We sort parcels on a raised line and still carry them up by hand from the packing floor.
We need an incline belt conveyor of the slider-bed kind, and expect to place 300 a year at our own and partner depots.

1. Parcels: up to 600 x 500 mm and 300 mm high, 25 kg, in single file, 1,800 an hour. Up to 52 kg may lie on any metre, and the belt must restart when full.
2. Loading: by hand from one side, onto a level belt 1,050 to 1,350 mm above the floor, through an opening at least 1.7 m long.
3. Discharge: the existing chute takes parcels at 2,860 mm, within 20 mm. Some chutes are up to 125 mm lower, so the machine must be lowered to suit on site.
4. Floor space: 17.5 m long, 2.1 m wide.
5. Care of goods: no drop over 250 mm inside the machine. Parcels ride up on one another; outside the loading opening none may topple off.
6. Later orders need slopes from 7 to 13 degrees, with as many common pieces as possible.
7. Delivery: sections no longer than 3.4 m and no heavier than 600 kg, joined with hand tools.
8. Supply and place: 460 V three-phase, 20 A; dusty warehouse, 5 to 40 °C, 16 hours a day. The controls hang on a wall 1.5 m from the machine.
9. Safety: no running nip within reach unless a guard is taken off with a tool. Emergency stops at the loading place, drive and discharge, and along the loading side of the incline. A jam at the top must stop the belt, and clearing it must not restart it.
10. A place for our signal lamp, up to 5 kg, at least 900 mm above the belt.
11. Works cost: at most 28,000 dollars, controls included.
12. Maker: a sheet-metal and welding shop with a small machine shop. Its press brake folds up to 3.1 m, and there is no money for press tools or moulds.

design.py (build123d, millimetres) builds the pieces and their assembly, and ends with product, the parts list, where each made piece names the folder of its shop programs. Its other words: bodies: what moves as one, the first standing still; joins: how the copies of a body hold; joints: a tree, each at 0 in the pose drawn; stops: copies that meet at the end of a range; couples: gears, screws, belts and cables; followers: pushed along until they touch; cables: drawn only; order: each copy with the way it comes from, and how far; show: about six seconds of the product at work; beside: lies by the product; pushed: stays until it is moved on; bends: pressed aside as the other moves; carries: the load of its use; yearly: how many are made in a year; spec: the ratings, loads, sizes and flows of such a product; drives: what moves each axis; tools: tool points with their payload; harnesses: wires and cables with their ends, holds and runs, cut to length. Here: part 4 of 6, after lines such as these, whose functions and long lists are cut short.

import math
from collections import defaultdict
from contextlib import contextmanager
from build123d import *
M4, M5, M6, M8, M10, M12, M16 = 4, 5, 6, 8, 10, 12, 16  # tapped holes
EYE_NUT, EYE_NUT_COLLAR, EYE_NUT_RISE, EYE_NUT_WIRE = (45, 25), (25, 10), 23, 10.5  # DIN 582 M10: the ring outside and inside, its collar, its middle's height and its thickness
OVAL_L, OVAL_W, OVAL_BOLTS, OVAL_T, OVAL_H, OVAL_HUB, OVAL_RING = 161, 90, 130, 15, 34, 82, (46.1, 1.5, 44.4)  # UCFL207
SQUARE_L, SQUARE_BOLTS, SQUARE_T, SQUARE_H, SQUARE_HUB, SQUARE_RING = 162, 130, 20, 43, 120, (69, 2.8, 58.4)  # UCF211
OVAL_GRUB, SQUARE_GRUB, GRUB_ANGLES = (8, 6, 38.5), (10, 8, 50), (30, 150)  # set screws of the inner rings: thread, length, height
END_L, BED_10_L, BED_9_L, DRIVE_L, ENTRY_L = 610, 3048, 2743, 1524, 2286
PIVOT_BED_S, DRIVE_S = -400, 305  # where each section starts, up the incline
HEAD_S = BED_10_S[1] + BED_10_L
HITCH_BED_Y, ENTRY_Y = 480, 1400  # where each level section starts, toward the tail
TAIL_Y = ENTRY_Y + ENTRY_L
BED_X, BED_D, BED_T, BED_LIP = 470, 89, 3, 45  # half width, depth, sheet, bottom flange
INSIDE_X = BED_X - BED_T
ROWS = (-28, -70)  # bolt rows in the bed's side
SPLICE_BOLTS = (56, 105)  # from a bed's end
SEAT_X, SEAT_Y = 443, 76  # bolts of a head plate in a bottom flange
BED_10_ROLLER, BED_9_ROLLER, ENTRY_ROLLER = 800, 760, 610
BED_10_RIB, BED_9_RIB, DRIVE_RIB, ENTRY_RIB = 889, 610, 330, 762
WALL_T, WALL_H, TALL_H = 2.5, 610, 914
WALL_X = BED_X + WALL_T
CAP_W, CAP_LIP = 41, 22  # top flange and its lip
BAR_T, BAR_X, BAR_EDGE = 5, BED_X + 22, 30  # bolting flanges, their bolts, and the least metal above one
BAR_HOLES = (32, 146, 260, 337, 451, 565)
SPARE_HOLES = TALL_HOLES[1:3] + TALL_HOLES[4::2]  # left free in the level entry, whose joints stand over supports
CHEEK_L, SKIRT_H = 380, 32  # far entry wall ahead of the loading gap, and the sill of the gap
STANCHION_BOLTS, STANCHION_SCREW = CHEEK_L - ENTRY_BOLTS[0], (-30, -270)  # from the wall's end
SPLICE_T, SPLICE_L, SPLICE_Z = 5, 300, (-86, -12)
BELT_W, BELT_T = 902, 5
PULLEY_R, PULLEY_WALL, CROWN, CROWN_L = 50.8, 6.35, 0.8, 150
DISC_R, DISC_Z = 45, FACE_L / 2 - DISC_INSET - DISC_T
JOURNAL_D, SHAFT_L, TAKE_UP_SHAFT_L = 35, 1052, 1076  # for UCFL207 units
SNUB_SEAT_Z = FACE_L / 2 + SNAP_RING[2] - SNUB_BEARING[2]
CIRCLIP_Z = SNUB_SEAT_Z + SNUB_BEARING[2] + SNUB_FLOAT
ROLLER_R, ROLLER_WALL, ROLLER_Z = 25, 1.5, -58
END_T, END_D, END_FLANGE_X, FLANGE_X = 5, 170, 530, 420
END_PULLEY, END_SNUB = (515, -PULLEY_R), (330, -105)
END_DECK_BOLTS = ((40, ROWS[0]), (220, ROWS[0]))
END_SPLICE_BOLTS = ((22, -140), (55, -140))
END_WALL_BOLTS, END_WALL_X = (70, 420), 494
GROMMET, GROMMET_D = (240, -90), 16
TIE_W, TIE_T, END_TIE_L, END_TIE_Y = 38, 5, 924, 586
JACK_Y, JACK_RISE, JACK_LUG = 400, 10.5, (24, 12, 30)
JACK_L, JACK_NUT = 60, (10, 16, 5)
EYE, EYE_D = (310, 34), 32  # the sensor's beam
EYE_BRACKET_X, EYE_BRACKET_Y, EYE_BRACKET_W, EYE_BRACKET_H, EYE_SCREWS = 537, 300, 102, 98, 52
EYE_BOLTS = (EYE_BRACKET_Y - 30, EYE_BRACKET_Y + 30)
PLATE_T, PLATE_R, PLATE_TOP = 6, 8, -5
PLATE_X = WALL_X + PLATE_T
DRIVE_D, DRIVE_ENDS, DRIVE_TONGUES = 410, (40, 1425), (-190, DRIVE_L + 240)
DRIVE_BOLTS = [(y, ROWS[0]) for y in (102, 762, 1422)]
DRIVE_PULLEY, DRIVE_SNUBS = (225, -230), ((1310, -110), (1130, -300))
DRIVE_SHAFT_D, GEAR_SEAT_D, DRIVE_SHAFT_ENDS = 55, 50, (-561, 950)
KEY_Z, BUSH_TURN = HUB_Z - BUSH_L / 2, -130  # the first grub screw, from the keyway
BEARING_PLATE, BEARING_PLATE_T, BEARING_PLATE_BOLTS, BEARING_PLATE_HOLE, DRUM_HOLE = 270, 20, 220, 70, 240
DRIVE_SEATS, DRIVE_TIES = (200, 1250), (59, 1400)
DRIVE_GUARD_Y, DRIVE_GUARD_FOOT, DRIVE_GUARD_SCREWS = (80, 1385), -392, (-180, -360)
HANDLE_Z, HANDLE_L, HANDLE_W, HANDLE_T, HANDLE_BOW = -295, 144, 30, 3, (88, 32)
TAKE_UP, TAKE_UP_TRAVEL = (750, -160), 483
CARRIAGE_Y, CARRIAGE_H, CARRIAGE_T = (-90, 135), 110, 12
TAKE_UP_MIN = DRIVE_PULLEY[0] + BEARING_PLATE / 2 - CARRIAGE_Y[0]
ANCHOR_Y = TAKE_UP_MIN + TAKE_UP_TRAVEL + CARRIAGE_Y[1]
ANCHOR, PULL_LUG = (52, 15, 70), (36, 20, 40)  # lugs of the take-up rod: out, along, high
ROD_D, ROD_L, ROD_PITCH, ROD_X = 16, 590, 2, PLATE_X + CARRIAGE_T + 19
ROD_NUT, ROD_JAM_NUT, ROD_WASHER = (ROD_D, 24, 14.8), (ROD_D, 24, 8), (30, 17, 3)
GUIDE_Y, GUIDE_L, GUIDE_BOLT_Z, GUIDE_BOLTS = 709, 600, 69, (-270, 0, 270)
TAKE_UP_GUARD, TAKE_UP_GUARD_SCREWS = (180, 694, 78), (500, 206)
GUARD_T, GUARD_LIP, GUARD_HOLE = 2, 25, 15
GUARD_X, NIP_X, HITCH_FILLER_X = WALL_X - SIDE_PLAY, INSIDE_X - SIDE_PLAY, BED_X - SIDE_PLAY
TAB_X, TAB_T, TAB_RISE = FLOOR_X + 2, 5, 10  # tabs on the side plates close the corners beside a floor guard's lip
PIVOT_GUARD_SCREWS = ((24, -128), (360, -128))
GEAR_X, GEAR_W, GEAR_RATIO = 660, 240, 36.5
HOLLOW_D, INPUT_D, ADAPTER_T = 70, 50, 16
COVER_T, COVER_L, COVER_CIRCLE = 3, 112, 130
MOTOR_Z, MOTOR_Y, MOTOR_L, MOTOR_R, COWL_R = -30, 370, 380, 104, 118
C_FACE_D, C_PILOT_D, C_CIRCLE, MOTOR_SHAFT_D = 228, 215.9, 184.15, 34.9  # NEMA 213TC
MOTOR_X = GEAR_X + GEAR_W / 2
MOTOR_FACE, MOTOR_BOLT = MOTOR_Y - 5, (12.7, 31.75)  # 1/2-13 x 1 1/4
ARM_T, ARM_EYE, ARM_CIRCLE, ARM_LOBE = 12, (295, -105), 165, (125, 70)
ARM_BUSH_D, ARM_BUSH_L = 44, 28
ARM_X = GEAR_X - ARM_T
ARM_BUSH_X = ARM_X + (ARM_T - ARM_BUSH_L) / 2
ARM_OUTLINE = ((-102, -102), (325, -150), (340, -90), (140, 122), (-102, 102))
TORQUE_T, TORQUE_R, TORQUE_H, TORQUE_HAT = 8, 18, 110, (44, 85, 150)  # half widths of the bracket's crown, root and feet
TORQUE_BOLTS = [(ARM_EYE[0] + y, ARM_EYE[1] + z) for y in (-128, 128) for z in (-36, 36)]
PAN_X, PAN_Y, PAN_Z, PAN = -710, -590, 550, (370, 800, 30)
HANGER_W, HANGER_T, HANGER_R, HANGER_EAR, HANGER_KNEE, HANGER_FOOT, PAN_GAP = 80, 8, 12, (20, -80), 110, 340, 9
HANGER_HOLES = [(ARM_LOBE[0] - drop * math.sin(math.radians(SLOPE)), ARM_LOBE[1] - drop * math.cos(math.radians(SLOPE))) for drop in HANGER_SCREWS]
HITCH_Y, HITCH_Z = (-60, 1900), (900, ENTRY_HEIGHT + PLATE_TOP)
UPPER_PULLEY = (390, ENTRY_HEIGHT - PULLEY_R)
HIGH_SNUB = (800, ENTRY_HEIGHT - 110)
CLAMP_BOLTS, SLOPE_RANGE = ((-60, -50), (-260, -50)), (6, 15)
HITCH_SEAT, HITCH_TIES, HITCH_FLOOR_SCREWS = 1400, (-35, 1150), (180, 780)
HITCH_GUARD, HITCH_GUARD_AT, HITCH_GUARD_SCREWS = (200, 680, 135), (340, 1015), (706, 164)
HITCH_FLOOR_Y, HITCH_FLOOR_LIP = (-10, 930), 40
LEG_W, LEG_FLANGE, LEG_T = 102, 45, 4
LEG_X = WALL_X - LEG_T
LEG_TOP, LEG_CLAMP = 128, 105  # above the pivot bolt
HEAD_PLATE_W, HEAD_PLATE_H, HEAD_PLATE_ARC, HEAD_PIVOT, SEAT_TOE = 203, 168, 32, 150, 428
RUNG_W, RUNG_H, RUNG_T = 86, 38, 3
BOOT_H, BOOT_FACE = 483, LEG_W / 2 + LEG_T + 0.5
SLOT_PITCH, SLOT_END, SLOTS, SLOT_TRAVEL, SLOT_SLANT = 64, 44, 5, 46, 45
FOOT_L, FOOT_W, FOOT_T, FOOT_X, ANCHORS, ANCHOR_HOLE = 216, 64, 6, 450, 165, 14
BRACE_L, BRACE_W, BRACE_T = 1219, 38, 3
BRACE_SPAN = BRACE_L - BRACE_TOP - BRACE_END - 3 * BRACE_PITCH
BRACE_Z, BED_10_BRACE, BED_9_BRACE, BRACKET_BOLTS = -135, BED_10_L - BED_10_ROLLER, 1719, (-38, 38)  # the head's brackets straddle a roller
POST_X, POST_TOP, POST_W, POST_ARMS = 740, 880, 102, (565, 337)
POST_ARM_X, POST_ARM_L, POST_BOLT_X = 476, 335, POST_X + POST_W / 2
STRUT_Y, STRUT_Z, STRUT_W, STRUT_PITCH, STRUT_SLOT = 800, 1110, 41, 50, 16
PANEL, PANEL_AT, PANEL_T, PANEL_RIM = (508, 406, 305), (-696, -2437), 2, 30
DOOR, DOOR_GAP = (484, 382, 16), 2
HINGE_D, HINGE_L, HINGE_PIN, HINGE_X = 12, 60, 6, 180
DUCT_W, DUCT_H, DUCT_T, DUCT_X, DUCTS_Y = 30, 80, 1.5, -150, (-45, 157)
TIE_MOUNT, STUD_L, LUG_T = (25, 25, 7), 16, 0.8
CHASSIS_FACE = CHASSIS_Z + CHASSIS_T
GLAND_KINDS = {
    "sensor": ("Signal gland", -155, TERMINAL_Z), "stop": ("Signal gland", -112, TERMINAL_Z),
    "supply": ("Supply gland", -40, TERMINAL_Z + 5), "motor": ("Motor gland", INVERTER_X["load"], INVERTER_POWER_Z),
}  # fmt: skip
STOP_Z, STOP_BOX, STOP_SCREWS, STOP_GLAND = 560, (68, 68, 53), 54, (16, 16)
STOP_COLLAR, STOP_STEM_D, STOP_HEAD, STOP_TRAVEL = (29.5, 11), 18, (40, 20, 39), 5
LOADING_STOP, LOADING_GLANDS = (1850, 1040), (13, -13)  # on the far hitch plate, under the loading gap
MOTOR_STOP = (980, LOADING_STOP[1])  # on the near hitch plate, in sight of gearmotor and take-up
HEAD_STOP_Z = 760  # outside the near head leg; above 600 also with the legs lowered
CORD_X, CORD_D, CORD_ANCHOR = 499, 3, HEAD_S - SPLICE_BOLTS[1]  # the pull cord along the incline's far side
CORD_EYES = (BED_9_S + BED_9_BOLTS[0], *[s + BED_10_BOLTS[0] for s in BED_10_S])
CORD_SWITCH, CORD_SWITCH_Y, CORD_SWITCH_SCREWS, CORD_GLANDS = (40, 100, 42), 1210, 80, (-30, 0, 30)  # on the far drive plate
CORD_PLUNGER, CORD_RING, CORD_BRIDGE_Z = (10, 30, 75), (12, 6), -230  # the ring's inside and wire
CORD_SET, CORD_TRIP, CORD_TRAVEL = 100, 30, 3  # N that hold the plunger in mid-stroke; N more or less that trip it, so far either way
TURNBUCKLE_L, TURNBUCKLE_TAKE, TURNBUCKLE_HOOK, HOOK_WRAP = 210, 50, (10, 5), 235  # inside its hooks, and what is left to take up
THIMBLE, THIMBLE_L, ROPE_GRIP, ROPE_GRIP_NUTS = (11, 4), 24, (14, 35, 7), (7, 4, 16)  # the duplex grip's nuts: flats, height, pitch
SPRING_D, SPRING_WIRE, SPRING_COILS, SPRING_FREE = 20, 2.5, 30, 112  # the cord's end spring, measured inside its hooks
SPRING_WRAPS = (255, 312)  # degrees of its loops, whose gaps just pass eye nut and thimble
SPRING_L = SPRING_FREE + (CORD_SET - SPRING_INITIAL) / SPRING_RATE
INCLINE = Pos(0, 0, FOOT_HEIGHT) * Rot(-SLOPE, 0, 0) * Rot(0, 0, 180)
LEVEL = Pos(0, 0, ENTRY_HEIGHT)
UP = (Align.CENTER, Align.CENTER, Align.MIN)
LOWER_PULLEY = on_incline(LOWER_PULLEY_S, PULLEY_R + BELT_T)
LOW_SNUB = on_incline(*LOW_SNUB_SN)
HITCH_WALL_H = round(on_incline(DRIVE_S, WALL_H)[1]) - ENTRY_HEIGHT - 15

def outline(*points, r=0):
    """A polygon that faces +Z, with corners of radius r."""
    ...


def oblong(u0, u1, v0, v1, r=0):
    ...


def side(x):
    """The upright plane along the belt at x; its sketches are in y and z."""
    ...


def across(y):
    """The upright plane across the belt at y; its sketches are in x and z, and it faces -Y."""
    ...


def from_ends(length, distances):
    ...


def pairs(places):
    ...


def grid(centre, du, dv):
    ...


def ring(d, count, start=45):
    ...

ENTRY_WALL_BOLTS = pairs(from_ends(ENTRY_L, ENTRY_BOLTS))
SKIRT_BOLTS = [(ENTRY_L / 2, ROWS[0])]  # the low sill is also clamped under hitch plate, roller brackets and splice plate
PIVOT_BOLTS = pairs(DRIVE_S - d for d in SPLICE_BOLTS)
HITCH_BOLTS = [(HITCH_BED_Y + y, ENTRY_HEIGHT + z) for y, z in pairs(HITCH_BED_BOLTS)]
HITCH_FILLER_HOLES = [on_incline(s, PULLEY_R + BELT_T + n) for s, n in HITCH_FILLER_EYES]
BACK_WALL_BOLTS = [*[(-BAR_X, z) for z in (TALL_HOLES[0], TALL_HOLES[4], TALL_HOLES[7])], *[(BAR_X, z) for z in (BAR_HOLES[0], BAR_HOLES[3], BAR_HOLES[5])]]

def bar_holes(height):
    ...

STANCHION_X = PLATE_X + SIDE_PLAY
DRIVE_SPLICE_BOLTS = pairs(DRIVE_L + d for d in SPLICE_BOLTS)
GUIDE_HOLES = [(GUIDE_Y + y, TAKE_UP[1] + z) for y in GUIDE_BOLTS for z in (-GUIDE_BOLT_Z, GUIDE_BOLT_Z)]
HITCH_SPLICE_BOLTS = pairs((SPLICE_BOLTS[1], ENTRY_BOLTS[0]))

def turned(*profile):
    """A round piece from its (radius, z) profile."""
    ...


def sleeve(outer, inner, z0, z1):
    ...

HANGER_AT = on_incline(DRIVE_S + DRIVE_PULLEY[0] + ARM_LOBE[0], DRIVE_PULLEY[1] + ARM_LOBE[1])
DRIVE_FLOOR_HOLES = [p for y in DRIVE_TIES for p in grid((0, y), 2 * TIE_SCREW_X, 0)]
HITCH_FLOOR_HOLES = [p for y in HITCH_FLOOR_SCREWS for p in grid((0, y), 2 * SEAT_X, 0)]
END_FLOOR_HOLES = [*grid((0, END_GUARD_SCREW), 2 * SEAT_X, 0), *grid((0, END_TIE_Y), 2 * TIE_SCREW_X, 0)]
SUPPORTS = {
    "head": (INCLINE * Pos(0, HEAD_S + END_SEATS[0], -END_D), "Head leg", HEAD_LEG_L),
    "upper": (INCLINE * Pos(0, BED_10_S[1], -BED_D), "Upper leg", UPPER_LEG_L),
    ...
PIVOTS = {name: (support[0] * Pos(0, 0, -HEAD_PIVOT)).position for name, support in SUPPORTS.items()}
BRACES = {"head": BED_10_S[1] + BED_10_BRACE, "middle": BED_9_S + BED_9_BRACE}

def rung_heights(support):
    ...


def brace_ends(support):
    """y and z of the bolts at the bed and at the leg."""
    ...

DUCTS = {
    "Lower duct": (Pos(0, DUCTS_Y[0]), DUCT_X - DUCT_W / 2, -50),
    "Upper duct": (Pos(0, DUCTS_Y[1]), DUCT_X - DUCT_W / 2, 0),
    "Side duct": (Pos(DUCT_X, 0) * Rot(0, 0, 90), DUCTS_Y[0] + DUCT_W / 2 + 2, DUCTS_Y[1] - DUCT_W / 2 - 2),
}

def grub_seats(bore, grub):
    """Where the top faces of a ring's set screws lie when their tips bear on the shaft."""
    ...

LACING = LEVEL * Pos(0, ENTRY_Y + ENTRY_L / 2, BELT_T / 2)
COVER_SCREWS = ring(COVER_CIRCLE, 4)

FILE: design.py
def make_duct_cover(name):
    (_, start, end), half = DUCTS[name], DUCT_W / 2
    right = [(half + 1.8, 1.2), (half + 1.8, -4), (half + 0.9, -4), (half + 0.1, -2), (half + 0.6, -2), (half + 0.6, 0)]
    with BuildPart() as cover:
        extrude(side(start) * Pos(0, DUCT_H) * outline(*right, *[(-y, z) for y, z in right[::-1]]), end - start)
    return cover.part


def make_tie_mount():
    """The bundle lies along X."""
    length, width, height = TIE_MOUNT
    with BuildPart() as mount:
        Box(length, width, 2, align=UP)
        Box(10, 8, height, align=UP)
        extrude(across(0) * oblong(-3, 3, 2, height - 2), width, both=True, mode=Mode.SUBTRACT)
    return mount.part


def make_earth_stud():
    return turned((0, 0), (3.75, 0), (3.75, 1), (3, 1), (3, STUD_L), (0, STUD_L))


def make_clinch_stud():
    """Self-clinching; its ribbed head, which is pressed flush into the sheet, is left out."""
    return sleeve(6, 0, 0, STUD_L)


# ---------------------------------------------------------------- placing and fastening

PLACES, BODIES = defaultdict(list), defaultdict(list, frame=[])
ORDER, JOINS, JOINTS, STOPS, COUPLES, UNITS = [], [], [], [], [], []
BENCHES, EARTHS = [ORDER], {}
HERE, ABOUT, OVER = Location(), Rot(0, 0, 180), Rot(180, 0, 0)
SIDES = (1, -1)
BOLT_LENGTHS = (12, 16, 20, 25, 30, 35, 40, 45, 50, 55)
GUARD_SCREW, FILLER_SCREW, FLOOR_SCREW = (6, 10), (6, 12), (5, 10)
SMALL_SCREW, HOUSING_SCREW, PLATE_SCREW = 10, 12, 14  # M4
DOWN, INBOARD = Vector(0, 0, -500), (0, 0, 65)  # ways out: to the floor, and on past a bottom flange


def point(place, *at):
    return [round(v, 3) for v in (place * Pos(*at)).position]


def heading(place, *way):
    return [round(v, 6) for v in (place * Pos(*way)).position - place.position]


def outward(sign, x, y, z):
    """On one side of a section, with Z pointing away from the belt."""
    return Pos(sign * x, y, z) * Rot(0, 90 * sign, 0)


def inward(sign, x, y, z):
    return outward(-sign, -x, y, z)


def handed(sign, y=0):
    """Turns a right-hand piece to either side."""
    return Pos(0, y, 0) * (HERE if sign > 0 else ABOUT)


def copy_at(name, place, body=None):
    PLACES[name].append(place)
    copy = f"{name}-{len(PLACES[name])}"
    if body:
        BODIES[body].append(copy)
    return copy


def path_from(place, moves):
    """Tuples are moves in the place's own axes, Vectors in the machine's."""
    return [heading(HERE if isinstance(move, Vector) else place, *move) for move in moves]


def way(frame, *move):
    return Vector(heading(frame, *move))


def step(copies, place, *moves):
    """One step of the order; the moves lead from the place outward."""
    path = path_from(place, moves)
    if len(path) == 1:
        move = Vector(*path[0])
        BENCHES[-1].append({"put": copies, "from": [round(v, 6) for v in move.normalized()], "travel": round(move.length)})
    else:
        BENCHES[-1].append({"put": copies, "path": path} if path else {"put": copies})


def put_each(name, places, *moves, body=None, **joins):
    """Copies that come from the same side go in together; weld=copy, press=copy and so on join them."""
    copies, lots = [copy_at(name, place, body) for place in places], {}
    for copy, place in zip(copies, places):
        lots.setdefault(tuple(round(v) for move in path_from(place, moves) for v in move), (place, []))[1].append(copy)
        JOINS.extend([copy, other, kind] for kind, other in joins.items())
    for place, lot in lots.values():
        step(lot, place, *moves)
    return copies


def put(name, place, *moves, **more):
    return put_each(name, [place], *moves, **more)[0]


def put_bought(fixed, moving, place, move, body, on=None):
    """The fixed and the moving part of a bought unit."""
    copies = [copy_at(fixed, place, on), copy_at(moving, place, body)]
    step(copies, place, move)
    return copies


@contextmanager
def unit(name, place=HERE, *moves):
    """What is built aside and then put in as one."""
    UNITS.append(name)
    name = f"{name} {UNITS.count(name)}"
    BENCHES.append([])
    yield
    steps = BENCHES.pop()
    BENCHES[-1].append({"group": name, "steps": steps})
    step([f"@{name}"], place, *moves)


def screw(seats, d, length, *on_out, body=None):
    return put_each(f"Bolt M{d}x{length}", seats, (0, 0, length + 1), *on_out, body=body)


def bolt_length(d, grip):
    return next(length for length in BOLT_LENGTHS if length >= grip + d + 2)


def bolt(seats, d, grip, *on_out, nuts=()):
    """Flange bolts with their heads on the seats, and nuts behind the grip; on_out and nuts are their further ways out."""
    length = bolt_length(d, grip)
    screw(seats, d, length, *on_out)
    put_each(f"Nut M{d}", [seat * Pos(0, 0, -grip) * OVER for seat in seats], (0, 0, length - grip + 1), *nuts)


def bolt_sides(frame, places, x, grip, d=10, on_out=(DOWN,)):
    """Through both sides of a section, heads inside."""
    bolt([frame * inward(sign, x, *p) for sign in SIDES for p in places], d, grip, INBOARD, *on_out)


def bolt_bed(frame, places, grip, on_out=(DOWN,), eyes=(), eye_turn=0, sides=SIDES):
    """Carriage bolts through the sides of a bed: only smooth domes face the belt's edges. At eyes, the far side's lower nuts carry the pull cord."""
    length, seats = bolt_length(M10, grip), {(sign, *p): frame * inward(sign, INSIDE_X, *p) for sign in sides for p in places}
    put_each(f"Carriage bolt M10x{length}", list(seats.values()), (0, 0, length + 1), INBOARD, *on_out)
    nuts = {at: seat * Pos(0, 0, -grip) * OVER for at, seat in seats.items()}
    eye_nuts = [nuts.pop((-1, y, ROWS[1])) * Rot(0, 0, eye_turn) for y in eyes]
    for name, lot in (("Nut M10", list(nuts.values())), ("Eye nut", eye_nuts)):
        put_each(name, lot, (0, 0, length - grip + 1))


def bolt_stanchion(end):
    """The bed's pair of bolts ahead of a wall's end; on the far side they, and a screw below, hold the stanchion's foot."""
    places, face = pairs([-STANCHION_BOLTS]), STANCHION_X + BAR_T
    bolt_bed(end, places, SKIN + PLATE_T, sides=[-1])
    bolt_bed(end, places, face - INSIDE_X, sides=[1])
    screw([end * outward(1, face, *STANCHION_SCREW)], 8, 16)


def bolt_outside(frame, sign, seats, grip):
    """M8 bolts that are reached from beside the conveyor."""
    aside = way(frame, sign * 100, 0, 0)
    bolt([frame * seat for seat in seats], 8, grip, aside, nuts=[aside])


def small_screws(seats, length=SMALL_SCREW, *on_out):
    put_each(f"Screw M4x{length}", seats, (0, 0, length + 1), *on_out)


def joint(name, kind, place, axis=(0, 0, 1), on="frame", **more):
    JOINTS.append({"name": name, "type": kind, "on": on, "moves": name, "at": point(place, 0, 0, 0), "axis": heading(place, *axis), **more})


def belt_wheel(name, axis, wheel, crossed=False, on="frame"):
    """A pulley or roller that the belt turns; crossed if its ribbed side does."""
    joint(name, "hinge", Pos(axis.position), (1, 0, 0), on)
    COUPLES.append({"follows": name, "drive": "drive pulley", "between": [wheel, "Drive lagging-1"], "belt": "Belt-1", "crossed": crossed})


# ---------------------------------------------------------------- sub-assemblies


def fit_clinch_stud(name, place, plate, thickness):
    """The lug lies on the plate, and its wire leaves along X."""
    EARTHS[name] = put("Clinch stud", place * Pos(0, 0, -thickness), (0, 0, -20), press=plate), place


def fit_earth_stud(name, place, plate, body=None):
    """The lug lies on the stud's flange, and its wire leaves along X."""
    EARTHS[name] = put("Earth stud", place, (0, 0, 20), body=body, weld=plate), place * Pos(0, 0, 1)


def fit_earth_nut(name, *moves, body=None):
    put("Earth nut", EARTHS[name][1] * Pos(0, 0, LUG_T), (0, 0, STUD_L), *moves, body=body)


def fit_bed(name, frame, length, stiffeners, *moves):
    with unit(name.lower(), frame, *moves):
        pan = put(name, frame)
        put_each("Stiffener", [frame * Pos(0, length * (k + 0.5) / stiffeners, -BED_T) for k in range(stiffeners)], (0, length, 0), weld=pan)


def weld_on_wall(sheet, frame, sign, bars, ribs=()):
    """bars: name and y of the wall's first and last end; ribs: name and y."""
    ends = [put(name, frame * handed(sign, y - end * BAR_T / 2), (0, sign * end * 20, 0), weld=sheet) for (name, y), end in zip(bars, (-1, 1))]
    for name, y in ribs:
        put(name, frame * handed(sign, y), (0, 0, -CAP_LIP), (CAP_W, 0, 0), weld=sheet)
    return ends


def fit_straight_walls(name, frame, length, rib, rib_y, strut=False):
    for sign in SIDES:
        with unit(name.lower(), frame, (sign * 60, 0, 0)):
            sheet = put(name, frame * handed(sign, length / 2) * Pos(0, -length / 2, 0))
            weld_on_wall(sheet, frame, sign, [("Wall bar", 0), ("Wall bar", length)], [(rib, y) for y in from_ends(length, [rib_y])])
            if strut and sign < 0:  # on a rib of its own
                weld_on_wall(sheet, frame, sign, [], [(rib, STRUT_Y + (STRUT_W - WALL_T) / 2)])
                put("Panel strut", frame * Pos(-WALL_X - CAP_W + STRUT_W / 2, STRUT_Y, WALL_H), (0, 0, 40), weld=sheet)


def fit_brace_brackets(frame, y):
    brackets = [frame * Pos(0, 0, -BED_D) * handed(sign, y) for sign in SIDES]
    put_each("Brace bracket", brackets, DOWN)
    bolt([bracket * Pos(SEAT_X, y, BED_T) for bracket in brackets for y in BRACKET_BOLTS], 10, BED_T + LEG_T, (-60, 0, 0), (0, 0, -100))


def fit_return_rollers(frame, length, roller, upstream, brace=0):
    """Rollers and their nip guards slide in from the end that the return run comes from: +Y if upstream is 1."""
    places = from_ends(length, [roller])
    for y in places[::upstream]:
        name, axis = f"return roller {len(PLACES['Return roller tube']) + 1}", frame * outward(1, 0, y, ROLLER_Z)
        _, tube = put_bought("Return roller shaft", "Return roller tube", axis, (0, upstream * length, 0), name)
        if brace and y == places[-1]:  # the last guard covers their bolts
            fit_brace_brackets(frame, brace)
        put("Nip guard", frame * handed(upstream, y) * Pos(0, 0, ROLLER_Z), (0, length, 0))
        belt_wheel(name, axis, tube, crossed=True)
    ends = [frame * handed(sign, y) * Pos(WALL_X, 0, ROLLER_Z) for sign in SIDES for y in places]
    put_each("Roller bracket", ends, (20, 0, 0))
    screw([end * outward(1, BED_T, 0, 0) for end in ends], 8, 20)


def fit_snub(name, frame, centre, move, crossed=False, shaft_name="Snub shaft"):
    axis = frame * outward(1, 0, *centre)
    with unit("snub roller", frame, move):
        tube = put("Snub tube", axis, body=name)
        shaft = put(shaft_name, axis, (0, 0, 2 * WALL_X))
        for end in (axis, axis * OVER):
            _, outer = put_bought("Snub inner ring", "Snub outer ring", end * Pos(0, 0, SNUB_SEAT_Z), (0, 0, 40), name)
            JOINS.append([outer, tube, "press"])
            put("Circlip", end * Pos(0, 0, CIRCLIP_Z), (0, 0, 25), snap=shaft)
    belt_wheel(name, axis, tube, crossed)


def screw_snubs(frame, centres, x):
    screw([frame * outward(sign, x, *centre) for sign in SIDES for centre in centres], 12, 25)


def fit_pulley(name, frame, centre, move, crossed=False, on="frame", shaft_name="Pulley shaft"):
    axis = frame * outward(1, 0, *centre)
    with unit("pulley", frame, move):
        shell = put("Pulley shell", axis, body=name)
        ends = [end * Pos(0, 0, DISC_Z) for end in (axis, axis * OVER)]
        discs = put_each("Pulley disc", ends, (0, 0, 40), body=name, weld=shell)
        shaft = put(shaft_name, axis, (0, 0, SHAFT_L), body=name)
        for end, disc in zip(ends, discs):  # each ring slides in, and its screws then wedge it tight in hub and on shaft
            JOINS.append([put("Locking ring", end, (0, 0, 120), body=name, press=disc), shaft, "press"])
    belt_wheel(name, axis, shell, crossed, on)


def fit_oval_bearing(seat, body, on=None):
    housing, _ = put_bought("Oval bearing housing", "Oval bearing ring", seat, (0, 0, 60), body, on)
    put_each("Set screw M8", [seat * grub for grub in grub_seats(JOURNAL_D, OVAL_GRUB)], (0, 0, 10), way(seat, 0, 0, 60), body=body)
    return housing


def fit_pulley_bearings(name, frame, centre, x, plate, rise=0, caps=True):
    seats = [frame * outward(sign, x, *centre) for sign in SIDES]
    housings = [fit_oval_bearing(seat, name) for seat in seats]
    for place, out in zip(grid(centre, OVAL_BOLTS, 0), ((0, -500, rise), (0, 500, 0))):
        bolt_sides(frame, [place], x - plate, plate + OVAL_T, 12, [way(frame, *out)])
    if caps:
        for seat, housing in zip(seats, housings):
            put("Bearing cap", seat, (0, 0, 40), press=housing)


def fit_cross_ties(frame, places, z):
    """Under the bottom flanges, heels outward."""
    ends = [frame * handed(end, y) * Pos(0, 0, z) for end, y in zip((-1, 1), places)]
    put_each("Cross tie", [end * ABOUT * OVER for end in ends], (0, 0, 30))
    bolt([end * Pos(sign * SEAT_X, 0, PLATE_T) for end in ends for sign in SIDES], 10, PLATE_T + TIE_T, (0, 100, 0))


def fit_support(name, boot_name="Boot", slots=(1, 3)):
    """slots: those that take the bolts, counted down from a tall boot's top."""
    seat, leg_name, length = SUPPORTS[name]
    floor, pivot = Pos(0, PIVOTS[name].Y, 0), PIVOTS[name].Z
    sides = [floor * handed(sign) for sign in SIDES]
    crossings = []
    for slot in (BOOT_H - SLOT_END - k * SLOT_PITCH for k in slots):
        y = ((pivot - length + SLOT_END - slot + SLOT_PITCH / 2) % SLOT_PITCH - SLOT_PITCH / 2) / 2
        crossings.append((y, slot + y))
    with unit("support", HERE, (2 * WALL_X, 0, 0)):
        with unit("ladder"):
            first = put("Far head leg" if name == "head" else leg_name, sides[0] * Pos(0, 0, pivot))
            bars = put_each("Rung", [floor * Pos(0, 0, z) for z in rung_heights(name)], (-60, 0, 0), weld=first)
            second = put(leg_name, sides[1] * Pos(0, 0, pivot), (60, 0, 0))
            JOINS.extend([bar, second, "weld"] for bar in bars)
        for place in sides:
            with unit("boot", place, (60, 0, 0)):
                foot = put("Foot", place * Pos(FOOT_X, 0, 0))
                put(boot_name, place, (0, 0, 20), weld=foot)
        put_each("Head plate", [seat * handed(sign) for sign in SIDES], (60, 0, 0))
        tilts = [seat * inward(sign, LEG_X - LEG_T, 0, z - HEAD_PIVOT) for sign in SIDES for z in (0, LEG_CLAMP)]
        bolt([*tilts, *[place * inward(1, LEG_X - LEG_T, *p) for place in sides for p in crossings]], 10, 2 * LEG_T, INBOARD, Vector(0, 100, 0))


def bolt_support(name, flange):
    seat = SUPPORTS[name][0]
    for sign in SIDES:
        out = way(seat, -sign * 60, 15, 0), DOWN
        bolt([seat * Pos(sign * SEAT_X, y, flange) for y in (-SEAT_Y, SEAT_Y)], 10, flange + LEG_T, *out, nuts=out)


def bolt_wall_bars(frame, heights=(WALL_H, WALL_H), spare=()):
    for sign, height in zip(SIDES, heights):
        bolt_outside(frame, sign, [Pos(sign * BAR_X, BAR_T, z) * Rot(-90, 0, 0) for z in bar_holes(height) if z not in spare], 2 * BAR_T)


# ---------------------------------------------------------------- sections

DRIVE, HEAD = INCLINE * Pos(0, DRIVE_S, 0), INCLINE * Pos(0, HEAD_S, 0)
ENTRY, TAIL = LEVEL * Pos(0, ENTRY_Y, 0), LEVEL * Pos(0, TAIL_Y, 0)
GAP_EDGE = ENTRY * Pos(0, CHEEK_L, 0)
GEAR = DRIVE * Pos(0, *DRIVE_PULLEY)
MOTOR = GEAR * Pos(MOTOR_X, MOTOR_FACE, MOTOR_Z) * Rot(-90, 0, 0) * ABOUT
SKIN = BED_T + WALL_T  # bed side and wall together
# Studs under torque arm and bracket, for the lead that bridges the rubber bush
ARM_SLANT = math.degrees(math.atan2(ARM_OUTLINE[1][1] - ARM_OUTLINE[0][1], ARM_OUTLINE[1][0] - ARM_OUTLINE[0][0]))
ARM_EARTH = GEAR * Pos(ARM_X + ARM_T / 2, *ARM_OUTLINE[0]) * Rot(ARM_SLANT, 0, 0) * Pos(0, 250, 0) * Rot(0, 0, 90) * OVER
BRACKET_EARTH = GEAR * Pos(ARM_BUSH_X - TORQUE_T / 2, ARM_EYE[0] - 20, ARM_EYE[1] - TORQUE_H / 2) * Rot(0, 0, -90) * OVER


def fit_drive_pulley():
    name, axis = "drive pulley", GEAR * Rot(0, 90, 0)
    ends = (axis, axis * OVER)
    with unit(name, DRIVE, (SHAFT_L, 0, 0)):
        shaft = put("Drive shaft", axis, body=name)
        put_each("Drive key", [end * Pos(0, 0, KEY_Z) for end in ends], (20, 0, 0), body=name)
        with unit("drum", axis, (0, 0, -SHAFT_L)):
            shell = put("Drive shell", axis, body=name)
            hubs = put_each("Drive hub", ends, (0, 0, 60), body=name, weld=shell)
            put("Drive lagging", axis, (0, 0, SHAFT_L), body=name, glue=shell)
        for end, hub in zip(ends, hubs):
            bush = put("Taper bush", end, (0, 0, 560), body=name, press=hub)
            JOINS.append([bush, shaft, "press"])  # its grub screws draw the slit bush tight in hub and on shaft
    put_each("Bearing plate", [GEAR * outward(sign, PLATE_X, 0, 0) for sign in SIDES], (0, 0, 480))
    for end in (-1, 1):  # smooth heads, as the belt's edges pass them
        places = grid((end * BEARING_PLATE_BOLTS / 2, 0), 0, BEARING_PLATE_BOLTS)
        put_each("Button screw M12x25", [GEAR * inward(sign, WALL_X, *p) for sign in SIDES for p in places], (0, 0, 26), INBOARD, (0, end * 170, 0), DOWN)
    for sign in SIDES:
        seat = GEAR * outward(sign, PLATE_X + BEARING_PLATE_T, 0, 0)
        housing, _ = put_bought("Drive bearing housing", "Drive bearing ring", seat, (0, 0, 480), name)
        put_each("Set screw M10", [seat * grub for grub in grub_seats(DRIVE_SHAFT_D, SQUARE_GRUB)], (0, 0, 20), body=name)
        screw([seat * Pos(*p, SQUARE_T) for p in grid((0, 0), SQUARE_BOLTS, SQUARE_BOLTS)], 16, 40)
        if sign < 0:  # the shaft's free end
            put("Drive bearing cap", seat, (0, 0, 40), press=housing)
    joint(name, "hinge", Pos(axis.position), (1, 0, 0))


def fit_take_up():
    name, travel = "take-up", [TAKE_UP_MIN - TAKE_UP[0], TAKE_UP_MIN + TAKE_UP_TRAVEL - TAKE_UP[0]]
    rod_y, face = TAKE_UP[0] - CARRIAGE_Y[0], ANCHOR_Y + ANCHOR[1]
    for sign, nuts in zip(SIDES, ("near nuts", "far nuts")):
        slide = DRIVE * outward(sign, PLATE_X, *TAKE_UP)
        line = DRIVE * Pos(sign * ROD_X, 0, TAKE_UP[1]) * Rot(-90, 0, 0)
        with unit("carriage", slide, (0, 0, 70)):
            carriage = put("Take-up carriage", slide, body=name)
            put("Pull lug", slide * Pos(0, PULL_LUG[1] / 2 - CARRIAGE_Y[0], CARRIAGE_T), (0, 0, 20), body=name, weld=carriage)
        put_each("Take-up guide", [DRIVE * outward(sign, PLATE_X, GUIDE_Y, TAKE_UP[1]) * turn for turn in (HERE, ABOUT)], (0, 0, 30))
        screw([DRIVE * inward(sign, WALL_X, *p) for p in GUIDE_HOLES], 8, 20, INBOARD, (0, -40, 0), DOWN)
        fit_oval_bearing(slide * Pos(0, 0, CARRIAGE_T), "take-up pulley", name)
        screw([slide * Pos(*p, CARRIAGE_T + OVAL_T) for p in grid((0, 0), 0, OVAL_BOLTS)], 12, 30, body=name)
        put("Rod jam nut", line * Pos(0, 0, rod_y + PULL_LUG[1]), (sign * 40, 0, 0), body=name)
        jam = put("Rod jam nut", line * Pos(0, 0, ANCHOR_Y - ROD_JAM_NUT[2] - 0.1), (sign * 40, 0, 0), body=nuts)
        rod = put("Take-up rod", line * Pos(0, 0, rod_y + ROD_L), (0, 0, 260), body=name)
        put("Rod washer", line * Pos(0, 0, face), (0, 0, 370))
        nut = put("Adjusting nut", line * Pos(0, 0, face + ROD_WASHER[2]), (0, 0, 370), body=nuts)
        # Each of the four nuts is turned on its own, and the jam nuts are then tightened on the lug
        joint(nuts, "hinge", line * Pos(0, 0, face))
        COUPLES.extend({"follows": nuts, "drive": name, "ratio": -360 / ROD_PITCH, "between": [each, rod]} for each in (nut, jam))
    joint(name, "slide", DRIVE * Pos(0, *TAKE_UP), (0, 1, 0), range=travel, holds_by=[nut, rod])
    STOPS.extend({"joint": name, "at": at, "between": ["Take-up carriage-1", stop]} for at, stop in zip(travel, ("Bearing plate-1", "Anchor lug-2")))


def fit_drive_plate(name, sign):
    with unit("drive plate", DRIVE, (sign * 130, 0, 0)):
        plate = put(name, DRIVE)
        put("Anchor lug", DRIVE * outward(sign, PLATE_X, ANCHOR_Y + ANCHOR[1] / 2, TAKE_UP[1]), (0, 0, 20), weld=plate)


def build_drive_section():
    with unit("drive section"):
        fit_bed("Drive bed", DRIVE, DRIVE_L, 2)
        fit_straight_walls("Drive wall", DRIVE, DRIVE_L, "Drive wall rib", DRIVE_RIB, strut=True)
        fit_drive_plate("Far drive plate", -1)
        fit_snub("upper drive snub", DRIVE, DRIVE_SNUBS[0], (SHAFT_L, 0, 0), True)
        fit_snub("lower drive snub", DRIVE, DRIVE_SNUBS[1], (SHAFT_L, 0, 0))
        fit_pulley("take-up pulley", DRIVE, TAKE_UP, (SHAFT_L, 0, 0), True, "take-up", "Take-up shaft")
        fit_drive_plate("Near drive plate", 1)
        first, middle, last = DRIVE_BOLTS
        bolt_bed(DRIVE, [first, last], SKIN + PLATE_T)
        bolt_bed(DRIVE, [middle], SKIN + PLATE_T, on_out=[way(DRIVE, 0, 0, -35), way(DRIVE, 0, -150, 0), DOWN])  # round the take-up pulley
        screw_snubs(DRIVE, DRIVE_SNUBS, PLATE_X)
        fit_cross_ties(DRIVE, DRIVE_TIES, -DRIVE_D)
        for name in ("short", "drive"):
            fit_support(name, "Short boot", (2, 3))
            bolt_support(name, PLATE_T)
        fit_drive_pulley()
        fit_take_up()


def build_hitch():
    with unit("hitch", HERE, (0, 300, 0)):
        fit_bed("Hitch bed", LEVEL * Pos(0, HITCH_BED_Y, 0), ENTRY_Y - HITCH_BED_Y, 1)
        fit_pulley("upper hitch pulley", HERE, UPPER_PULLEY, DOWN)
        fit_pulley("lower hitch pulley", HERE, LOWER_PULLEY, DOWN, True)
        fit_snub("low hitch snub", HERE, LOW_SNUB, DOWN)
        fit_snub("high hitch snub", HERE, HIGH_SNUB, DOWN, True)
        fit_bed("Pivot bed", INCLINE * Pos(0, PIVOT_BED_S, 0), DRIVE_S - PIVOT_BED_S, 1, DOWN)
        for sign, name in ((-1, "Near hitch plate"), (1, "Far hitch plate")):
            with unit("hitch plate", HERE, (sign * 120, 0, 0)):
                plate = put(name, HERE)
                put("Hitch guard tab", handed(sign, HITCH_FLOOR_Y[1] - TAB_T / 2), (-70, 0, 0), weld=plate)
        for sign, name, bar, y in ((-1, "Near hitch wall", "Low wall bar", -BAR_T / 2), (1, "Far hitch wall", "Wall stanchion", 0)):
            with unit("hitch wall", HERE, -DOWN):  # let down between the beds and the plate while that is still loose
                sheet = put(name, HERE)
                put("Wall bar", DRIVE * handed(-sign, -BAR_T / 2), (0, -sign * 20, 0), weld=sheet)
                put(bar, ENTRY * handed(sign, y), (0, sign * 20, 0), weld=sheet)
        bolt_bed(HERE, HITCH_BOLTS[:2], SKIN + PLATE_T)
        bolt_stanchion(ENTRY)
        put_each("Pivot plate", [INCLINE * Pos(sign * (PLATE_X + PLATE_T / 2), 0, 0) for sign in SIDES], (0, 0, -300))
        bolt_bed(INCLINE, CLAMP_BOLTS, SKIN + 2 * PLATE_T)
        screw_snubs(HERE, (LOW_SNUB, HIGH_SNUB), PLATE_X)
        fit_pulley_bearings("upper hitch pulley", HERE, UPPER_PULLEY, PLATE_X, PLATE_T, rise=500)
        fit_pulley_bearings("lower hitch pulley", HERE, LOWER_PULLEY, PLATE_X, PLATE_T, rise=500, caps=False)
        fit_cross_ties(HERE, HITCH_TIES, HITCH_Z[0])
        fit_support("hitch")
        bolt_support("hitch", PLATE_T)
    bolt_bed(INCLINE, PIVOT_BOLTS, SKIN + 2 * PLATE_T)
    bolt_wall_bars(DRIVE)


def build_entry():
    with unit("entry section", HERE, (0, 600, 0)):
        fit_bed("Entry bed", ENTRY, ENTRY_L, 3)
        with unit("entry wall", HERE, (-60, 0, 0)):
            ribs = [("Tall wall rib", y) for y in from_ends(ENTRY_L, [ENTRY_RIB])]
            weld_on_wall(put("Near entry wall", ENTRY), ENTRY, -1, [("Low wall bar", 0), ("Tall wall bar", ENTRY_L)], ribs)
        with unit("entry wall", HERE, (60, 0, 0)):
            cheek = put("Far entry wall", ENTRY)
            weld_on_wall(cheek, ENTRY, 1, [("Wall bar", 0)])
            put("Wall stanchion", GAP_EDGE, (0, 20, 0), weld=cheek)
        put("Loading skirt", ENTRY, (60, 0, 0))
        fit_return_rollers(ENTRY, ENTRY_L, ENTRY_ROLLER, -1)
        bolt_bed(ENTRY, [p for p in ENTRY_WALL_BOLTS if p not in HITCH_SPLICE_BOLTS], SKIN, sides=[-1])
        bolt_bed(ENTRY, SKIRT_BOLTS, SKIN, sides=[1])
    bolt_bed(ENTRY, HITCH_SPLICE_BOLTS[:2], SKIN + PLATE_T)
    bolt_stanchion(GAP_EDGE)
    bolt_wall_bars(ENTRY, (0, HITCH_WALL_H), SPARE_HOLES)
    bolt_wall_bars(ENTRY, (WALL_H, 0), BAR_HOLES[1:-1])


def build_bed_section(size, s, length, stiffeners, rib_y, roller, bolts, support=None):
    frame = INCLINE * Pos(0, s, 0)
    with unit("bed section", frame, (0, 300, 0)):
        fit_bed(f"Bed {size}", frame, length, stiffeners)
        fit_straight_walls(f"Wall {size}", frame, length, "Wall rib", rib_y)
        fit_return_rollers(frame, length, roller, 1, next((at - s for at in BRACES.values() if s < at < s + length), 0))
        bolt_bed(frame, bolts, SKIN, eyes=[at - s for at in CORD_EYES if s < at < s + length])
    if support:
        fit_support(support)
        bolt_support(support, BED_T)
        for sign in SIDES:
            put("Splice plate", frame * Pos(sign * (WALL_X + SPLICE_T / 2), 0, 0), (sign * 60, 0, 0))
        bolt_bed(frame, pairs(from_ends(0, SPLICE_BOLTS[1:])), SKIN + SPLICE_T)
    else:
        bolt_bed(DRIVE, DRIVE_SPLICE_BOLTS, SKIN + PLATE_T)
    bolt_wall_bars(frame)


def build_end_section(name, frame, walls):
    """walls: the right and the left wall, each with its bar."""
    inner = WALL_X - END_T

    def fit_plate(plate_name, sign):
        with unit("end plate", frame, (sign * 60, 0, 0)):
            plate = put(plate_name, frame)
            put("Jack lug", frame * outward(sign, WALL_X, JACK_Y, END_PULLEY[1]), (0, 0, 20), weld=plate)
            if name == "tail":
                put("Tail guard tab", frame * handed(sign, TAB_T / 2), (-70, 0, 0), weld=plate)

    with unit(f"{name} section", frame, (0, 100, 0)):
        put("End deck", frame)
        fit_plate("Left end plate", -1)
        fit_snub(f"{name} snub", frame, END_SNUB, (SHAFT_L, 0, 0), True, "End snub shaft")
        fit_plate("Right end plate", 1)
        bolt_sides(frame, END_DECK_BOLTS[1:], inner - BED_T, BED_T + END_T)
        screw_snubs(frame, [END_SNUB], WALL_X)
        put("Cross tie", frame * Pos(0, END_TIE_Y, END_T - END_D), (0, 50, 0))
        bolt([frame * Pos(sign * SEAT_X, END_TIE_Y, TIE_T + END_T - END_D) for sign in SIDES], 10, TIE_T + END_T)
        fit_support(name)
        bolt_support(name, END_T)
        fit_pulley(f"{name} pulley", frame, END_PULLEY, (0, 0, 120))
        fit_pulley_bearings(f"{name} pulley", frame, END_PULLEY, WALL_X, END_T)
        jacks = [frame * outward(sign, WALL_X + JACK_RISE, 0, END_PULLEY[1]) * Rot(90, 0, 0) for sign in SIDES]
        put_each("Jack nut", [jack * Pos(0, 0, JACK_LUG[1] / 2 - JACK_Y) for jack in jacks], (0, 50, 0))
        put_each("Jack screw", [jack * Pos(0, 0, OVAL_L / 2 + JACK_L - END_PULLEY[0]) for jack in jacks], (0, 0, 50), (0, 50, 0))
        for sign, (wall_name, bar) in zip(SIDES, walls):
            with unit("end section wall", frame, (0, 0, 40)):
                first, _ = weld_on_wall(put(wall_name, frame), frame, sign, [(bar, 0), (bar, END_L)])
                if wall_name == "Far tail wall":
                    put_each("Post arm", [frame * Pos(0, 0, z) for z in POST_ARMS], (0, -20, 0), weld=first)
            bolt_outside(frame, sign, [Pos(sign * END_WALL_X, y, WALL_T) for y in END_WALL_BOLTS], WALL_T + END_T)
    for sign in SIDES:
        put("End splice plate", frame * Pos(sign * (WALL_X + SPLICE_T / 2), 0, 0), (sign * 3, 0, -20), (sign * 70, 0, 0))
    bolt_bed(frame, pairs(-d for d in SPLICE_BOLTS)[1:], SKIN + SPLICE_T, eyes=[CORD_ANCHOR - HEAD_S] * (name == "head"), eye_turn=90)
    bolt_sides(frame, END_DECK_BOLTS[:1], inner - BED_T, BED_T + END_T + SPLICE_T)
    bolt_sides(frame, END_SPLICE_BOLTS, inner, END_T + SPLICE_T)


def close_tail():
    bolt_wall_bars(TAIL, (0, TALL_H), SPARE_HOLES)
    with unit("back wall", HERE, (0, 50, 0)):
        sheet = put("Back wall", TAIL * Pos(0, END_L, 0))
        put("Tail filler", TAIL * Pos(0, END_L, 0), (0, -20, 0), weld=sheet)
    for sign in SIDES:
        bolt_outside(TAIL, sign, [Pos(x, END_L + WALL_T, z) * Rot(-90, 0, 0) for x, z in BACK_WALL_BOLTS if sign * x > 0], WALL_T + BAR_T)
    with unit("chute post", HERE, (0, 100, 0)):
        foot = put("Post foot", Pos(POST_BOLT_X, TAIL_Y + LEG_FLANGE / 2, 0))
        put("Chute post", TAIL, (0, 0, 20), weld=foot)
    bolt([TAIL * Pos(POST_BOLT_X, -BRACE_T, z) * Rot(90, 0, 0) for z in POST_ARMS], 8, BRACE_T + RUNG_T, (0, 0, 50), nuts=[(0, 0, 60)])


def brace_place(support):
    top, low = brace_ends(support)
    return Pos(0, *top) * ABOUT * Rot(-math.degrees(math.asin((top[1] - low[1]) / BRACE_SPAN)), 0, 0)


def fit_knee_braces(support):
    for sign, name in zip(SIDES, ("Near knee brace", "Far knee brace")):
        put(name, brace_place(support), (sign * 50, 0, 0))
    bolt_sides(HERE, brace_ends(support), LEG_X - LEG_T, LEG_T + BRACE_T, on_out=[(0, -100, 0), DOWN])


def fit_belt():
    belt = copy_at("Belt", HERE)
    ORDER.append({"put": [belt], "in_place": "threaded"})
    for turn in (HERE, ABOUT):
        put("Lacing hooks", LACING * turn, (0, 0, 20), crimp=belt)
    ORDER.append({"put": [copy_at("Lacing pin", LACING * Rot(0, 90, 0))], "in_place": "threaded"})

def fit_gearmotor():
    with unit("torque bracket", GEAR, (60, 0, 0)):
        fit_earth_stud("frame", BRACKET_EARTH, put("Torque bracket", GEAR))
    bolt([GEAR * inward(1, WALL_X, *p) for p in TORQUE_BOLTS], 12, PLATE_T + TORQUE_T, INBOARD, DOWN)
    axis = GEAR * Rot(0, 90, 0)
    with unit("gearbox", GEAR, (420, 0, 0)):
        case, output = copy_at("Gearbox case", GEAR), copy_at("Gearbox output", axis, "drive pulley")
        step([case, output, copy_at("Gearbox input", MOTOR, "motor")], GEAR)
        with unit("torque arm", GEAR, (-30, 0, 0)):
            arm = put("Torque arm", GEAR)
            put("Shaft guard", axis, (0, 0, -20), weld=arm)
            fit_earth_stud("gearbox", ARM_EARTH, arm)
            put("Torque bush", GEAR * outward(1, ARM_BUSH_X, *ARM_EYE), (0, 0, 30), press=arm)
        screw([GEAR * inward(1, ARM_X, *p) for p in ring(ARM_CIRCLE, 4)], 12, 30)
    JOINS.append([output, "Drive shaft-1", "press"])  # it slides on, and its shrink disc then squeezes it tight
    bolt([GEAR * inward(1, ARM_BUSH_X - TORQUE_T, *ARM_EYE)], 16, TORQUE_T + ARM_BUSH_L, DOWN, nuts=[DOWN])
    for stud in ("frame", "gearbox"):
        fit_earth_nut(stud)
    put("Gearbox cover", axis, (0, 0, 60))
    screw([axis * Pos(*p, GEAR_X + GEAR_W + COVER_T) for p in COVER_SCREWS], *GUARD_SCREW)
    put_bought("Motor case", "Motor shaft", MOTOR, (0, 0, 90), "motor")
    for x, y in ring(C_CIRCLE, 4):
        put("Motor bolt", MOTOR * Pos(x, y, MOTOR_Y - ADAPTER_T - MOTOR_FACE) * OVER, (0, 0, 35), (0, -2 * y, 0))
    joint("motor", "hinge", MOTOR)
    COUPLES.append({"follows": "motor", "drive": "drive pulley", "ratio": GEAR_RATIO, "between": ["Gearbox input-1", output], "unit": True})
    with unit("drip pan", HERE, (20, 0, 0), (0, 0, -150)):
        hanger = put("Pan hanger", Pos(0, HANGER_AT[0], 0))
        put("Drip pan", Pos(PAN_X, PAN_Y, PAN_Z + PAN[2]) * OVER, (0, 0, -20), weld=hanger)
    screw([GEAR * inward(1, ARM_X - HANGER_T, *p) for p in HANGER_HOLES], 10, 20)


def fit_floor_guard(name, frame, screws, *moves):
    """screws: x, y and the height of the face that the guard lies under."""
    put(name, frame, *moves, DOWN)
    screw([frame * Pos(x, y, z - GUARD_T) * OVER for x, y, z in screws], *FLOOR_SCREW, DOWN)


def fit_side_guards(name, frame, centre, screws, lift):
    seats = [frame * outward(sign, PLATE_X, *centre) for sign in SIDES]
    put_each(name, seats, (0, 0, lift), -DOWN)
    screw([seat * Pos(*p, GUARD_T) for seat in seats for p in grid((0, 0), *screws[::-1])], *GUARD_SCREW, (0, 0, 140), -DOWN)


def fit_pivot_guard():
    put("Pivot guard", INCLINE, (0, 31, 0), (0, 0, -70), Vector(0, 0, -80), Vector(0, 50, 0), DOWN)
    for place, inward_y in zip(PIVOT_GUARD_SCREWS, (100, -100)):
        screw([INCLINE * inward(sign, GUARD_X - GUARD_T, *place) for sign in SIDES], *GUARD_SCREW, INBOARD, (0, inward_y, 0), DOWN)


def fit_guards():
    (back, front), out = (DRIVE * handed(end, y) for end, y in zip((-1, 1), DRIVE_GUARD_Y)), ((0, 50, 0), (0, 0, -400))
    put("Drive back guard", back, *out)
    with unit("drive end guard", front, *out):
        guard = put("Drive end guard", front)
        put("Guard handle", front * Pos(0, GUARD_T, HANDLE_Z), (0, 20, 0), weld=guard)
    for place in (back, front):
        screw([place * inward(sign, GUARD_X - GUARD_T, GUARD_HOLE, z) for sign in SIDES for z in DRIVE_GUARD_SCREWS], *GUARD_SCREW, (0, 120, 0), DOWN)
    fit_floor_guard("Drive floor guard", DRIVE, [(*p, -DRIVE_D - TIE_T) for p in DRIVE_FLOOR_HOLES], (0, 0, -54), (0, DRIVE_L, 0))
    fit_floor_guard("Hitch floor guard", HERE, [(*p, HITCH_Z[0]) for p in HITCH_FLOOR_HOLES])
    end_screws = [(x, y, END_T * (y == END_TIE_Y) - END_D) for x, y in END_FLOOR_HOLES]
    fit_floor_guard("End floor guard", HEAD, end_screws, (0, 0, -30), (0, -END_L, 0))
    fit_floor_guard("Tail floor guard", TAIL, end_screws, (0, 0, -30), (0, -END_L, 0))
    put("Hitch filler", INCLINE * Pos(0, 0, PULLEY_R + BELT_T), (0, 150, 0), (0, 0, TALL_H))
    screw([inward(sign, HITCH_FILLER_X - GUARD_T, *p) for sign in SIDES for p in HITCH_FILLER_HOLES], *FILLER_SCREW, INBOARD, -2 * DOWN)
    fit_side_guards("Take-up guard", DRIVE, (GUIDE_Y, TAKE_UP[1]), TAKE_UP_GUARD_SCREWS, 68)
    fit_side_guards("Hitch guard", HERE, HITCH_GUARD_AT, HITCH_GUARD_SCREWS, 90)


# ---------------------------------------------------------------- controls

EYES = [HEAD * inward(sign, EYE_BRACKET_X - BED_T, EYE_BRACKET_Y, EYE[1]) for sign in SIDES]
STATION = Pos(-SEAT_X, PIVOTS["drive"].Y - LEG_W / 2, STOP_Z) * Rot(90, 0, 0)
LOADING_STATION = outward(1, PLATE_X, *LOADING_STOP)
MOTOR_STATION, HEAD_STATION = outward(-1, PLATE_X, *MOTOR_STOP), outward(-1, LEG_X, PIVOTS["head"].Y, HEAD_STOP_Z)
CORD_STATION = DRIVE * outward(-1, PLATE_X, CORD_SWITCH_Y, ROWS[1])
BUCKLE = CORD_STATION * Pos(0, CORD_PLUNGER[2] + CORD_RING[0] / 2, CORD_X - PLATE_X) * Rot(0, 90, 0)
END_SPRING = INCLINE * outward(-1, WALL_X + SPLICE_T + EYE_NUT_RISE, CORD_ANCHOR, ROWS[1]) * ABOUT * Pos(0, sum(EYE_NUT) / 4 - EYE_NUT_WIRE / 2, 0)
CORD_ENDS = [link * Pos(0, length, 0) * Rot(0, -90, 0) for link, length in ((BUCKLE, TURNBUCKLE_L), (END_SPRING, SPRING_L))]
BOX = Pos(*PANEL_AT, 0)
FRONT = BOX * Pos(0, 0, PANEL[2] + DOOR_GAP + DOOR[2])
GLANDS = {mark: BOX * outward(1, PANEL[0] / 2, at, CHASSIS_FACE + z) for mark, (_, at, z) in GLAND_KINDS.items()}
GLAND_COPIES, DEVICES, MOUNTS = {}, {}, {}
HINGES = [BOX * outward(sign, HINGE_X, -(DOOR[1] + HINGE_D) / 2, PANEL[2] + HINGE_D / 2) for sign in SIDES]
CHASSIS_TOP = BOX * Pos(0, 0, CHASSIS_FACE) * Rot(0, 0, 90)
INSIDE_DOOR = FRONT * Pos(0, 0, -PANEL_T)
# Tie mounts inside the door: place, and the bundle's way
DOOR_TIES = {"earth": ((110, -125), 0), "buttons": ((-60, -110), 0), "keypad": ((50, 80), 0), "patch": ((-80, 80), 0), "patch loop": ((-170, -15), 90)}
BOX_TIES = {"earth": (140, 90), "buttons": (-70, 140)}  # inside the hinge's side


def fit_sensor():
    put_each("Sensor bracket", [HEAD * handed(sign, EYE_BRACKET_Y) for sign in SIDES], (60, 0, 0))
    put("Grommet", HEAD * outward(1, WALL_X - END_T / 2, *GROMMET), (0, 0, 20))
    for sign, name, place in zip(SIDES, ("Sensor", "Reflector"), EYES):
        up, aside = way(HEAD, 0, 0, 120), way(HEAD, sign * 100, 0, 0)
        bolt([HEAD * Pos(sign * END_WALL_X, y, WALL_T + BED_T) for y in EYE_BOLTS], 8, BED_T + WALL_T + END_T, up, aside, nuts=[aside])
        put(name, place, up, aside)
        small_screws([place * Pos(*p, -BED_T) * OVER for p in grid((0, 0), 0, EYE_SCREWS)], HOUSING_SCREW)


def fit_stop(name, kind, place, plate, screw_length, *on_out):
    pair = put_bought(f"{kind} station", f"{kind} button", place, (0, 0, 30), name)
    small_screws([place * Pos(*p, -plate) * OVER for p in grid((0, 0), 0, STOP_SCREWS)], screw_length, *on_out)
    joint(name, "slide", place * Pos(0, 0, STOP_BOX[2]), (0, 0, -1), range=[0, STOP_TRAVEL], holds_by=pair)


def fit_cord_switch():
    name = "pull cord"
    pair = put_bought("Cord switch", "Cord plunger", CORD_STATION, (0, 0, 60), name)
    screws = [CORD_STATION * Pos(*p, -PLATE_T) * OVER for p in grid((0, 0), 0, CORD_SWITCH_SCREWS)]
    small_screws(screws, PLATE_SCREW, INBOARD, (0, -250, 0), DOWN)
    joint(name, "slide", CORD_STATION * Pos(0, CORD_SWITCH[1] / 2, CORD_X - PLATE_X), (0, 1, 0), range=[-CORD_TRAVEL, CORD_TRAVEL], holds_by=pair)


def fit_cord_ends():
    """The turnbuckle draws the plunger to mid-stroke and is locked; the spring at the head takes up the cord's stretch, and lets a pull either way trip it."""
    name, loop = "pull cord", SPRING_D - 2 * SPRING_WIRE

    def unhook(place, inside, held, wrap):
        """Slackened until what the hook holds lies in its middle, and then out through its gap."""
        return way(place, 0, (held - inside) / 2, 0), way(place * Rot(0, 0, wrap / 2), 0, 30, 0)

    buckle = put("Cord turnbuckle", BUCKLE, *unhook(BUCKLE, TURNBUCKLE_HOOK[0], CORD_RING[1], HOOK_WRAP), body=name, linked="Cord plunger-1")
    put("Rope grip", CORD_ENDS[0], *unhook(BUCKLE, TURNBUCKLE_HOOK[0], THIMBLE[1], HOOK_WRAP), body=name, linked=buckle)
    spring = put("Cord spring", END_SPRING, *unhook(END_SPRING, loop, EYE_NUT_WIRE, SPRING_WRAPS[0]), linked=f"Eye nut-{len(PLACES['Eye nut'])}")
    put("Rope grip", CORD_ENDS[1], *unhook(END_SPRING, loop, THIMBLE[1], SPRING_WRAPS[1]), linked=spring)
